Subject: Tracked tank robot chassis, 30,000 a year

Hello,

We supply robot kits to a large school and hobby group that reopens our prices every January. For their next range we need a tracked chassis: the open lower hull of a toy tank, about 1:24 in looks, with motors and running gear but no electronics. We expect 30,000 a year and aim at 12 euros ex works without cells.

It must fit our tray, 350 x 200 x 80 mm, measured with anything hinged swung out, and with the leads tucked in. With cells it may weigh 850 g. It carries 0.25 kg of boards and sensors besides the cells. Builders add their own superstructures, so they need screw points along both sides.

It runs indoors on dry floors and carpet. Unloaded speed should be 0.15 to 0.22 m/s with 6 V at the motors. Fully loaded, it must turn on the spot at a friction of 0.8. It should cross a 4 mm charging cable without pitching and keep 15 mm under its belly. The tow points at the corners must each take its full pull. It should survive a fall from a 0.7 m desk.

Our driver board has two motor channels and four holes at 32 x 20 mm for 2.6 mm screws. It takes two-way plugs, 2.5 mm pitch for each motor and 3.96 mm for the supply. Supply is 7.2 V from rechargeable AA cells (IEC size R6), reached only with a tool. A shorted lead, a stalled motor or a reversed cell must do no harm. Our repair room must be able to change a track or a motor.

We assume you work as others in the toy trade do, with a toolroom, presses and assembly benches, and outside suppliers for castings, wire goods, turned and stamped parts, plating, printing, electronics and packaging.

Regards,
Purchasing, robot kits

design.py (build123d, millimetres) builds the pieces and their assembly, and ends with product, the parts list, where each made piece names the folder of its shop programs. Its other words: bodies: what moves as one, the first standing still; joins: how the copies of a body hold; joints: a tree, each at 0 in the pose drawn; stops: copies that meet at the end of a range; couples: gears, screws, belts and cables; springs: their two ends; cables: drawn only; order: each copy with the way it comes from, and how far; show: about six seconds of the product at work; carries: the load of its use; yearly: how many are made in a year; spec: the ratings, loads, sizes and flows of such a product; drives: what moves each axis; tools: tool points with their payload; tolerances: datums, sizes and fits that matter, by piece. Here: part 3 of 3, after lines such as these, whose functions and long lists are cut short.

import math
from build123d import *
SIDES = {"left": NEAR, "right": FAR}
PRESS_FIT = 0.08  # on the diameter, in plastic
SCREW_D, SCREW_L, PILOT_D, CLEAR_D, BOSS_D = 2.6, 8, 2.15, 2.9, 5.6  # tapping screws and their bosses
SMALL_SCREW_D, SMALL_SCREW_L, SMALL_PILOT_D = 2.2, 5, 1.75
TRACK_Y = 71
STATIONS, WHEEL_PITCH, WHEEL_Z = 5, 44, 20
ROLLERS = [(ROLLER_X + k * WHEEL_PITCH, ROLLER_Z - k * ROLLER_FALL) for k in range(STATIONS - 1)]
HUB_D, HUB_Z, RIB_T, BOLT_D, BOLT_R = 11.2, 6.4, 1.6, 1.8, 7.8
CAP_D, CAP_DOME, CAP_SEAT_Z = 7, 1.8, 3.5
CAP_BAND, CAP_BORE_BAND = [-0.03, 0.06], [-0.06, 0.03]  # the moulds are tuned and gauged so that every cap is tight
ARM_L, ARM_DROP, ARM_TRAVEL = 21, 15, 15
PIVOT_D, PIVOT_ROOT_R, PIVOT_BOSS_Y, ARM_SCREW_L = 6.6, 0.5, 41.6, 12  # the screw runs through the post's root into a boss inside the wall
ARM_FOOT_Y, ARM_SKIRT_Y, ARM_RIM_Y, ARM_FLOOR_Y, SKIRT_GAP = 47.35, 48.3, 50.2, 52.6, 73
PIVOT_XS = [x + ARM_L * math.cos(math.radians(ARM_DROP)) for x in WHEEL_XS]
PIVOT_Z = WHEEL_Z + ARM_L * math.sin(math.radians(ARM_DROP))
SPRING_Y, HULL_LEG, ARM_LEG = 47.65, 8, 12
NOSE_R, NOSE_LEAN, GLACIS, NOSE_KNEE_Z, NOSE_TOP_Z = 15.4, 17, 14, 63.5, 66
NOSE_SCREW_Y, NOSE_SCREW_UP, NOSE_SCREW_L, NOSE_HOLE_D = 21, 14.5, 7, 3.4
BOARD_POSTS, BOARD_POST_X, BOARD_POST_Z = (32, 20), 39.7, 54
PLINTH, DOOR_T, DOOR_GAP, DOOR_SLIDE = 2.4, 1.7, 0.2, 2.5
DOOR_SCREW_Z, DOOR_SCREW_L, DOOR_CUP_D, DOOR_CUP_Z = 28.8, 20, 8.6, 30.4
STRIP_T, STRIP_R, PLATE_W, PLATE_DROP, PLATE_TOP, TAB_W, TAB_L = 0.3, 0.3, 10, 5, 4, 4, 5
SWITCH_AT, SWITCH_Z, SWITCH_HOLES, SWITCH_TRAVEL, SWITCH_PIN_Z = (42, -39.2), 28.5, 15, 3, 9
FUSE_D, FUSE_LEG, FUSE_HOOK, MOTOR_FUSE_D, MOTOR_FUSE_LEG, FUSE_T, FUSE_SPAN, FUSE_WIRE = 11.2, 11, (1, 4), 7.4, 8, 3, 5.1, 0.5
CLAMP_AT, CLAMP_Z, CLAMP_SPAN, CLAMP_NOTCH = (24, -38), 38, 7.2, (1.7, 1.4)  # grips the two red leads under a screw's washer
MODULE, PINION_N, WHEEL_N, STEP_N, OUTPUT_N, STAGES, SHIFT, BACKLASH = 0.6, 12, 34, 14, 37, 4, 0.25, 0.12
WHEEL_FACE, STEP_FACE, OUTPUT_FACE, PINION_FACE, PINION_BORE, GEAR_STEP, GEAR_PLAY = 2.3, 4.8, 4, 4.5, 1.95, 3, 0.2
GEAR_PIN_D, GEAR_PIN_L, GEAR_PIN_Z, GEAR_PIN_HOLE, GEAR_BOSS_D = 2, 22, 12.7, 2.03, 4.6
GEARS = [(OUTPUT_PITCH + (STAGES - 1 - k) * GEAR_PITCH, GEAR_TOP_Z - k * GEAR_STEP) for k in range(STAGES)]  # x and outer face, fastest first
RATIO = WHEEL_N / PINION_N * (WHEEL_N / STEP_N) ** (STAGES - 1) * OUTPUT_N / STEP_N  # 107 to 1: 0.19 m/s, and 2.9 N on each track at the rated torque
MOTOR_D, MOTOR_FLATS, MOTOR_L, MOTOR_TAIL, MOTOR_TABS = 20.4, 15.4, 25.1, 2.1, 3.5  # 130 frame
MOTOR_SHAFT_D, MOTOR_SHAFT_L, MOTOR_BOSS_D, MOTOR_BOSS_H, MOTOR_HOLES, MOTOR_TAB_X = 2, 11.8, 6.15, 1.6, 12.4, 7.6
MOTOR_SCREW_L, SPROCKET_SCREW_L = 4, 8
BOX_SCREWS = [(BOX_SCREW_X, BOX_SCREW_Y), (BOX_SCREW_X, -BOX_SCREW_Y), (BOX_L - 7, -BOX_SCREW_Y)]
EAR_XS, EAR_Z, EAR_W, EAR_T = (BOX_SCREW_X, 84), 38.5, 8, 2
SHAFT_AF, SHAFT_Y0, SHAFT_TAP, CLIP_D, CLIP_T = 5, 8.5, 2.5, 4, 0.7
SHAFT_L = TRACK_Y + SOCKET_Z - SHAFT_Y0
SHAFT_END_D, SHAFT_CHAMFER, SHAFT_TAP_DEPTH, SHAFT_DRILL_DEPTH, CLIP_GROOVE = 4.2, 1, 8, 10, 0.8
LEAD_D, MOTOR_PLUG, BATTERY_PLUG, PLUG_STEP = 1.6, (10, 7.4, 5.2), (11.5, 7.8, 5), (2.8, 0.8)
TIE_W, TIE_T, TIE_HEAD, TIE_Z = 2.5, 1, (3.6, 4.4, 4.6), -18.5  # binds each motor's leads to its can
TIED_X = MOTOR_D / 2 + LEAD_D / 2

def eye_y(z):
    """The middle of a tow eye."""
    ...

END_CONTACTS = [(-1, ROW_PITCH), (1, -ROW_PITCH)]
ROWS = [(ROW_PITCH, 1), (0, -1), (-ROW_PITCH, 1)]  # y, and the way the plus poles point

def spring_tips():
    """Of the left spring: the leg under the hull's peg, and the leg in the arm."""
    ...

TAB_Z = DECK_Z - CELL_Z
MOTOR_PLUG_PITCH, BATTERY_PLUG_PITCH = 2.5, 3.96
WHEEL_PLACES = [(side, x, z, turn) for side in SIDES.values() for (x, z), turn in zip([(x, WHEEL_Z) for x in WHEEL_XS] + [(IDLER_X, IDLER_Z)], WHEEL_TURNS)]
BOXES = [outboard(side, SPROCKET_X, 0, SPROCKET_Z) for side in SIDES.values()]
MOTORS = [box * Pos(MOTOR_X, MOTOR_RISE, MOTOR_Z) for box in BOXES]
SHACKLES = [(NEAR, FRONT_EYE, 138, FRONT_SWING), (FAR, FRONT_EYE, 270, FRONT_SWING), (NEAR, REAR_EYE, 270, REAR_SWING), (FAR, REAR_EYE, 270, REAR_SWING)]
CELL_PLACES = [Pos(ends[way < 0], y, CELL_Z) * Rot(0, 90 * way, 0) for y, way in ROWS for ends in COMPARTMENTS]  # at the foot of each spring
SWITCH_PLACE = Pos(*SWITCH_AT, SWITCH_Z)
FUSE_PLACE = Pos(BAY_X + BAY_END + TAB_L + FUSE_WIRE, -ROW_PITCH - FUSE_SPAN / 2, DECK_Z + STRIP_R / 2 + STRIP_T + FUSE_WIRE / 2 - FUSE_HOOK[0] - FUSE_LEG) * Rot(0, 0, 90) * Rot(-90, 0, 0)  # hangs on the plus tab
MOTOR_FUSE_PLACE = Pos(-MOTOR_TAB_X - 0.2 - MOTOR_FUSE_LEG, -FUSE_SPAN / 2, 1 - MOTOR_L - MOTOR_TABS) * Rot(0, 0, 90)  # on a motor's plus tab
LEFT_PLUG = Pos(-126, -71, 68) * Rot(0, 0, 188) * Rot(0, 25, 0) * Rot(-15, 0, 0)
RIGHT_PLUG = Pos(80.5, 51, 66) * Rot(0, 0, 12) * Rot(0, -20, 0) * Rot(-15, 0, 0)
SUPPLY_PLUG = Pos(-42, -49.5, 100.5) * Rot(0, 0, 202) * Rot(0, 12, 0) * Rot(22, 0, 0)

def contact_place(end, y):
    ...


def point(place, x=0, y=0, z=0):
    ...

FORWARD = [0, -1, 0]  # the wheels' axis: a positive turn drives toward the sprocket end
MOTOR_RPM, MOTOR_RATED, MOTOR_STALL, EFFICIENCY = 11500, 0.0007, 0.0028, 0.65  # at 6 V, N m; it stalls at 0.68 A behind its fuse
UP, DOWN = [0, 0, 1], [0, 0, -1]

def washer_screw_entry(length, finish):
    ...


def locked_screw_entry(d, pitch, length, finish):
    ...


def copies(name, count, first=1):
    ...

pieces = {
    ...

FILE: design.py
    "Fuse": {"bought": "resettable PTC fuse, radial leads, 60 V, holds 0.9 A, trips at 1.8 A", "material": "PA6", "finish": "#d8a824 plastic", "grams": 0.6},
    "Motor fuse": {"bought": "resettable PTC fuse, radial leads, 60 V, holds 0.3 A, trips at 0.6 A", "material": "PA6", "finish": "#d8a824 plastic", "grams": 0.3},
    "Motor plug": {"bought": "two-way crimp plug, 2.5 mm pitch, 3 A", "material": "PA6", "finish": "white plastic", "grams": 0.5},
    "Battery plug": {"bought": "two-way crimp plug, 3.96 mm pitch, 7 A", "material": "PA6", "finish": "white plastic", "grams": 0.9},
    "Cable tie": {"bought": "nylon strap tie, 2.5 mm wide, pulled tight round the motor", "material": "PA6", "finish": "black plastic", "grams": 0.2},
    "Cell": {"bought": "CELL AA", "grams": 26},  # NiMH; the buyer puts them in
    "Gear pin": {"bought": f"ISO2338 {GEAR_PIN_D}x{GEAR_PIN_L}"},
    "E-clip": {"bought": f"DIN6799 {CLIP_D}"},
    "Cover screw": {"bought": f"TAPPING {SCREW_D}x{SCREW_L}", "finish": "blackened steel"},
    "Gearbox screw": {"bought": f"TAPPING {SCREW_D}x{SCREW_L}", "finish": "blackened steel"},
    "Switch screw": {"bought": f"TAPPING {SMALL_SCREW_D}x{SMALL_SCREW_L}"},
    "Motor screw": locked_screw_entry(2, 0.4, MOTOR_SCREW_L, "zinc steel"),
    "Sprocket screw": locked_screw_entry(SHAFT_TAP, 0.45, SPROCKET_SCREW_L, "blackened steel"),
    "Door screw": locked_screw_entry(2.5, 0.45, DOOR_SCREW_L, "zinc steel"),
    "Door nut": {"bought": "ISO4032 M2.5", "finish": "zinc steel"},
    "Clamp screw": washer_screw_entry(SCREW_L, "blackened steel"),
    "Arm screw": washer_screw_entry(ARM_SCREW_L, "blackened steel"),
    "Roller screw": washer_screw_entry(SCREW_L, "blackened steel"),
    "Nose screw": washer_screw_entry(NOSE_SCREW_L, "zinc steel"),
}
pieces["Drive shaft"]["threads"] = [{"male": False, "d": SHAFT_TAP, "pitch": 0.45, "from": [0, 0, SHAFT_L], "to": [0, 0, SHAFT_L - SHAFT_TAP_DEPTH]}]

bodies, joints, joins, stops, couples, springs, drives = {"hull": ["Hull-1"]}, [], [], [], [], [], []
box_steps, gear_steps = [], []


def hinge(name, moving, at, on="hull", axis=FORWARD, **more):
    bodies[name] = moving
    joints.append({"name": name, "type": "hinge", "on": on, "moves": name, "at": [round(v, 3) for v in at], "axis": axis, **more})


def put(names, way, travel, **more):
    return {"put": [names] if isinstance(names, str) else names, "from": way, "travel": travel, **more}


for n, (hand, side) in enumerate(SIDES.items(), 1):
    out, inward, box = [0, side, 0], [0, -side, 0], BOXES[n - 1]
    gears, pins = (copies(name, STAGES, STAGES * (n - 1) + 1) for name in ("Compound gear", "Gear pin"))
    drive, rotor, track_copy = f"{hand} sprocket", f"{hand} motor", f"Track-{n}"

    # the drive, from the motor to the track; gears and bearings are greased
    hinge(drive, [f"{name}-{n}" for name in ("Output gear", "Drive shaft", "Shaft sleeve", "E-clip", "Inner sprocket", "Outer sprocket", "Sprocket screw")], point(box, z=TRACK_Y))
    slower, driven = drive, f"Output gear-{n}"
    for k in reversed(range(STAGES)):
        name = f"{hand} gear {k + 1}"
        hinge(name, [gears[k]], point(box, GEARS[k][0], 0, GEARS[k][1] - WHEEL_FACE))
        couples.append({"follows": name, "drive": slower, "ratio": -(OUTPUT_N if slower == drive else WHEEL_N) / STEP_N, "between": [gears[k], driven]})
        slower, driven = name, gears[k]
    hinge(rotor, [f"Motor shaft-{n}", f"Motor pinion-{n}"], point(MOTORS[n - 1]))
    couples.append({"follows": rotor, "drive": slower, "ratio": -WHEEL_N / PINION_N, "between": [f"Motor pinion-{n}", driven]})
    drives.append({"joint": drive, "by": [f"Motor-{n}", f"Motor shaft-{n}"], "rated": round(MOTOR_RATED * RATIO * EFFICIENCY, 3), "peak": round(MOTOR_STALL * RATIO * EFFICIENCY, 2), "speed": round(6 * MOTOR_RPM / RATIO)})
    joins += [[f"Motor pinion-{n}", f"Motor shaft-{n}", "press"], [f"E-clip-{n}", f"Drive shaft-{n}", "snap"], [f"Capacitor-{n}", f"Motor-{n}", "solder"], [f"Motor fuse-{n}", f"Motor-{n}", "solder"], [f"Cable tie-{n}", f"Motor-{n}", "tie"]]
    joins += [[pin, f"Gearbox case-{n}", "press"] for pin in pins]
    box_steps = [
        {"group": f"{hand} motor and cover", "steps": [
            {"put": [f"Gearbox cover-{n}"]}, put([f"Motor-{n}", f"Motor shaft-{n}"], inward, 30), put(copies("Motor screw", 2, 2 * n - 1), out, 15),
            put(f"Motor pinion-{n}", out, 12), put(f"Capacitor-{n}", inward, 8), put(f"Motor fuse-{n}", inward, 8), {"put": [f"Cable tie-{n}"], "in_place": "tied"}]},
        {"group": f"{hand} gearbox", "steps": [
            {"put": [f"Gearbox case-{n}"]}, put(pins, inward, 25), *[put(gear, inward, 25) for gear in gears], put(f"Output gear-{n}", inward, 25),
            put(f"@{hand} motor and cover", inward, 25), put(copies("Cover screw", len(BOX_SCREWS), len(BOX_SCREWS) * (n - 1) + 1), inward, 15)]},
        put(f"@{hand} gearbox", UP, 60), put(copies("Gearbox screw", len(EAR_XS), len(EAR_XS) * (n - 1) + 1), UP, 40),
        put(f"Shaft sleeve-{n}", out, 20), put(f"Drive shaft-{n}", out, 75), put(f"E-clip-{n}", UP, 40),
    ] + box_steps  # the box with the low motor goes in first

    # sprung arms, road wheels and the idler
    first_arm, first_wheel, first_roller = STATIONS * (n - 1) + 1, (STATIONS + 1) * (n - 1) + 1, len(ROLLERS) * (n - 1) + 1
    arms, arm_springs = copies("Swing arm", STATIONS, first_arm), copies(f"{hand.title()} arm spring", STATIONS)
    # On the bench each spring is dropped into its upturned arm, and its hull leg is swung behind the keeper; arm and wound spring then go straight onto the post.
    for arm_copy, spring_copy in zip(arms, arm_springs):
        gear_steps += [{"group": f"sprung {arm_copy}", "steps": [{"put": [arm_copy]}, put(spring_copy, inward, 10)]}, put(f"@sprung {arm_copy}", out, 40)]
    gear_steps.append(put(copies("Arm screw", STATIONS, first_arm), out, 30))
    for k in range(STATIONS + 1):
        inner, outer, cap, pin = (f"{name}-{first_wheel + k}" for name in ("Inner wheel", "Outer wheel", "Hub cap", "Wheel axle"))
        _, x, z, _ = WHEEL_PLACES[first_wheel + k - 1]
        name, carrier, seat = f"{hand} idler", "hull", "Hull-1"
        if k < STATIONS:
            name, carrier, seat = f"{hand} wheel {k + 1}", f"{hand} arm {k + 1}", arms[k]
            hinge(carrier, [seat, pin], (PIVOT_XS[k], side * ARM_RIM_Y, PIVOT_Z), axis=[0, 1, 0], range=[0, ARM_TRAVEL])
            stops += [{"joint": carrier, "at": end, "between": [seat, "Hull-1"]} for end in (0, ARM_TRAVEL)]
            fixed, moving = ([round(v, 2) for v in (PIVOT_XS[k] + a, side * (SPRING_Y + c), PIVOT_Z + b)] for a, b, c in spring_tips())
            springs.append({"copy": arm_springs[k], "from": ["hull", fixed], "to": [carrier, moving]})
        hinge(name, [inner, outer, cap], (x, side * TRACK_Y, z), on=carrier)
        couples.append({"follows": name, "drive": drive, "between": [outer, f"Outer sprocket-{n}"], "belt": track_copy})
        joins += [[inner, outer, "press"], [cap, outer, "press"], [pin, seat, "press"]]  # the axle's knurl also bites
        gear_steps += [{"group": name, "steps": [{"put": [inner]}, put(outer, out, 10)]}, put(f"@{name}", out, 30)]
    gear_steps += [put(copies(name, STATIONS + 1, first_wheel), out, 30) for name in ("Wheel axle", "Hub cap")]

    # return rollers, sprocket and track
    rollers = copies("Return roller", len(ROLLERS), first_roller)
    for k, (x, z) in enumerate(ROLLERS):
        hinge(f"{hand} roller {k + 1}", [rollers[k]], (x, side * TRACK_Y, z))
        couples.append({"follows": f"{hand} roller {k + 1}", "drive": drive, "between": [rollers[k], f"Outer sprocket-{n}"], "belt": track_copy})
    gear_steps += [put(rollers, out, 30), put(copies("Roller screw", len(ROLLERS), first_roller), out, 30),
                   put(f"Inner sprocket-{n}", out, 40), put(f"Outer sprocket-{n}", out, 30), put(f"Sprocket screw-{n}", out, 30), {"put": [track_copy], "in_place": "wound"}]  # the endless track is stretched over the wheels

shackle_steps = []
for n, (side, (x, z), angle, swing) in enumerate(SHACKLES, 1):
    hinge(f"shackle {n}", [f"Shackle-{n}", f"Shackle pin-{n}"], (x, side * eye_y(z), z), range=[end - angle for end in swing], holds_by=[f"Shackle-{n}", "Hull-1"])
    joins.append([f"Shackle pin-{n}", f"Shackle-{n}", "stake"])
    shackle_steps += [put(f"Shackle-{n}", [math.copysign(1, x), 0, 0], 20), put(f"Shackle pin-{n}", [0, side, 0], 15)]

bodies["switch lever"] = ["Switch lever-1"]
joints.append({"name": "switch", "type": "slide", "on": "hull", "moves": "switch lever", "at": point(SWITCH_PLACE, z=2), "axis": [1, 0, 0], "range": [-SWITCH_TRAVEL, 0], "holds_by": ["Switch lever-1", "Switch-1"]})

# each cell spring is soldered to the contact that it stands on
SPRING_SEATS = ["End contact-1", "Link contact-1", "Link contact-2", "Bridge contact-2", "Bridge contact-1", "Link contact-3"]
contact_steps = []
for n, seat in enumerate(SPRING_SEATS, 1):
    joins.append([f"Cell spring-{n}", seat, "solder"])
    way = [ROWS[(n - 1) // 2][1], 0, 0]
    contact_steps += [{"group": f"contact {n}", "steps": [{"put": [seat]}, put(f"Cell spring-{n}", way, 10)]}, put(f"@contact {n}", DOWN, 35)]
joins += [[name, "Hull-1", "stake"] for name in copies("End contact", 2) + copies("Bridge contact", 2)]  # each tab is folded over the deck, not upset
joins += [[name, "Hull-1", "clamp"] for name in copies("Link contact", len(ROWS))]
joins += [["Door nut-1", "Hull-1", "press"], ["Fuse-1", "End contact-2", "solder"]]


def lead(colour, *points):
    return {"d": LEAD_D, "finish": f"{colour} plastic", "through": [["hull", list(p)] for p in points]}


def plug_end(place, pitch, pole):
    return point(place, -5, pole * pitch / 2.4), point(place, 1.2, pole * pitch / 2)


def motor_end(n, pole):
    """From a motor's tab, or from the free leg of its fuse, round its end cap and through the cable tie."""
    tab, y = (MOTOR_TAB_X, 0, -MOTOR_L - MOTOR_TABS), -pole * (LEAD_D / 2 + 0.05)
    leg = point(MOTOR_FUSE_PLACE, -FUSE_SPAN / 2, -MOTOR_FUSE_LEG)
    way = [tab, (10.1, -0.5, -26.7)] if pole > 0 else [leg, (-3, -4, -29.9), (2.5, -0.5, -30.7), (7.5, 2.3, -29.8), (10.5, 1.9, -26.5)]
    return [point(MOTORS[n], *p) for p in (*way, (TIED_X, y, -22), (TIED_X, y, TIE_Z))]


def clamped(j):
    return [[CLAMP_AT[0] + x, CLAMP_AT[1] + j * CLAMP_SPAN / 2, CLAMP_Z - CLAMP_NOTCH[1] / 2] for x in (0, 5)]


def contact_tab(end, y):
    return point(contact_place(end, y), TAB_L - 0.5, 0, TAB_Z + 0.8)

# Supply: six AA NiMH cells in series, 7.2 V behind 0.8 ohm of cells, springs and fuse; 0.3 A when it drives, 0.45 A in a skid turn.
# Rear end contact (+), fuse on its tab, slide switch, battery plug; front end contact (-), battery plug. That fuse guards the leads against a short, 9 A.
# Each motor has a fuse of its own on its plus tab: it holds the 0.22 A of a skid turn, and trips on a stall, 6 V / (7.5 + 1.3 ohm) = 0.68 A.
# The chassis is sold without a board: the buyer's two-channel driver takes the battery plug and feeds each motor plug with 6 V.
# Until that driver is plugged in, the three plugs lie open and no circuit is closed.
# Each motor has its own pair of leads and 100 nF across its tabs. There is no brake, encoder or sensor; the switch cuts the driver's supply, and so both drives.
cables = [
    lead("red", point(FUSE_PLACE, -FUSE_SPAN / 2, -FUSE_LEG), (113, -24, 52), (107.5, -28.5, 54), (92, -43, 62.5), (77, -51, 67), (56, -57, 73), (37, -57, 77), (19, -51, 79.5), (9.5, -37, 75), (11, -29, 68), (17, -29.5, 57), (16.5, -33, 47), (18.5, -34.3, 39.5), *clamped(1), (38, -35.6, 38.6), point(SWITCH_PLACE, SWITCH_TRAVEL, z=SWITCH_PIN_Z)),
    lead("red", point(SWITCH_PLACE, z=SWITCH_PIN_Z), *clamped(-1)[::-1], (18, -41, 39.5), (15, -37.5, 47.5), (14.5, -32.5, 57.5), (9, -30, 67), (3.5, -29, 76.5), (-2, -27, 86), (-8, -27, 94.5), (-16, -29, 100), (-25, -33, 102), (-35, -38, 99), (-41, -42.5, 89), (-37, -47, 78.5), (-29, -53, 71), (-14, -55, 67), (-4, -53, 68), (3, -46, 73), (5.5, -35, 79), (2, -25, 86), (-5, -23, 93.5), (-13, -26, 100), (-24, -36, 103.5), *plug_end(SUPPLY_PLUG, BATTERY_PLUG_PITCH, 1)),
    lead("black", contact_tab(*END_CONTACTS[0]), (-23, 15, 51.5), (-19.5, 10, 55), (-10, -4, 66), (-5, -17, 80), (-9, -24, 93), (-17, -27, 101), (-26, -31, 104), (-37, -37, 100), (-42.5, -41, 89), (-35, -46, 77), (-25, -50, 70.5), (-15, -48.5, 68.5), (-6, -47, 71), (0, -43, 76), (2, -35, 81), (-1, -28, 88), (-8, -25, 96.5), (-20, -30, 103.5), (-29, -38, 104.5), *plug_end(SUPPLY_PLUG, BATTERY_PLUG_PITCH, -1)),
    lead("red", *motor_end(0, -1), (-40.3, -7.7, 52.2), (-42.6, -9.8, 57.6), (-48, -13.8, 60.8), (-56, -19, 62.4), (-66, -23.5, 66), (-78, -29, 70), (-88, -40, 73), (-97, -51, 74.5), (-106, -60, 73.5), *plug_end(LEFT_PLUG, MOTOR_PLUG_PITCH, -1)),
    lead("black", *motor_end(0, 1), (-38.3, -8.3, 50.3), (-37, -9.9, 56.3), (-39.5, -12.8, 62), (-49, -26, 66), (-63, -37, 71.5), (-74, -43, 73.5), (-89, -49, 73), (-102, -58, 72), (-114, -67, 70.5), *plug_end(LEFT_PLUG, MOTOR_PLUG_PITCH, 1)),
    lead("red", *motor_end(1, -1), (-38.3, 8.4, 33), (-33, 9.4, 36.5), (-28.8, 6.8, 41.5), (-27.3, 1.5, 46.5), (-25.5, -1, 51.3), (-21.5, 0, 53.9), (-15, 6, 54), (-1, 18, 54), (15, 24, 54), (35, 27.5, 56), (48, 33, 58), (65, 43, 62.5), *plug_end(RIGHT_PLUG, MOTOR_PLUG_PITCH, -1)),
    lead("black", *motor_end(1, 1), (-38.8, 7.8, 35.2), (-35, 9.2, 39.8), (-31.5, 5.8, 44), (-29.8, 0, 47.5), (-26.5, -3.2, 51.2), (-20.5, -2.4, 52), (-14, 4, 52), (-1, 14, 54), (15, 20, 56), (30, 22, 58), (47, 30, 61), (63, 45, 63.5), *plug_end(RIGHT_PLUG, MOTOR_PLUG_PITCH, 1)),
]

nose_out = [-math.cos(math.radians(NOSE_LEAN)), 0, -math.sin(math.radians(NOSE_LEAN))]
order = [
    {"put": ["Hull-1"]}, put("Door nut-1", UP, 30), *contact_steps, put("End contact-2", DOWN, 35),
    put(["Switch-1", "Switch lever-1"], UP, 55), put(copies("Switch screw", 2), UP, 50), put("Fuse-1", UP, 40), put("Clamp screw-1", UP, 40),
    *shackle_steps, put("Nose plate-1", nose_out, 20), put(copies("Nose screw", 2), [-v for v in nose_out], 60),
    *box_steps, *gear_steps,
    put(copies("Motor plug", 2) + ["Battery plug-1"], UP, 20),
    put(copies("Cell", len(CELL_PLACES)), DOWN, 30), {"put": ["Battery door-1"], "path": [[DOOR_SLIDE - 0.1, 0, 0], [0, 0, -15]]}, put("Door screw-1", DOWN, 30),
]


def lifted(*heights):
    return {f"{hand} arm {k + 1}": ARM_TRAVEL * h for hand in SIDES for k, h in enumerate(heights)}


product = {
    "name": "Tracked tank robot chassis",
    "yearly": 30000,
    "pieces": pieces,
    "bodies": bodies,
    "joins": joins,
    "joints": joints,
    "stops": stops,
    "couples": couples,
    "springs": springs,
    "drives": drives,
    "tools": [{"on": "Hull-1", "at": [BOARD_POST_X, 0, BOARD_POST_Z], "payload_kg": 0.25}],  # besides the cells
    "carries": [{"on": ["Hull-1"], "newtons": 2.5}],
    "tolerances": {
        "Hub cap": {"features": [{"at": [0, (CAP_D + PRESS_FIT) / 2, (HUB_Z - CAP_SEAT_Z) / 2], "size": CAP_BAND}]},
        "Outer wheel": {"features": [{"at": [0, CAP_D / 2, (HUB_Z + CAP_SEAT_Z) / 2], "size": CAP_BORE_BAND}]},
    },
    "cables": cables,
    "order": order,
    "show": [
        {"move": {"left sprocket": 360, "right sprocket": 360}, "seconds": 2},
        {"move": {"left sprocket": 480, "right sprocket": 480, **lifted(1, 0.5, 0, 0, 0)}, "seconds": 0.6},
        {"move": {"left sprocket": 600, "right sprocket": 600, **lifted(0, 0.5, 1, 0.5, 0)}, "seconds": 0.6},
        {"move": {"left sprocket": 720, "right sprocket": 720, **lifted(0, 0, 0, 0.5, 1)}, "seconds": 0.6},
        {"move": {"left sprocket": 360, "right sprocket": 1080, **lifted(0, 0, 0, 0, 0)}, "seconds": 2},
    ],
    "spec": {"grams": 760, "volts": 7.2},
}
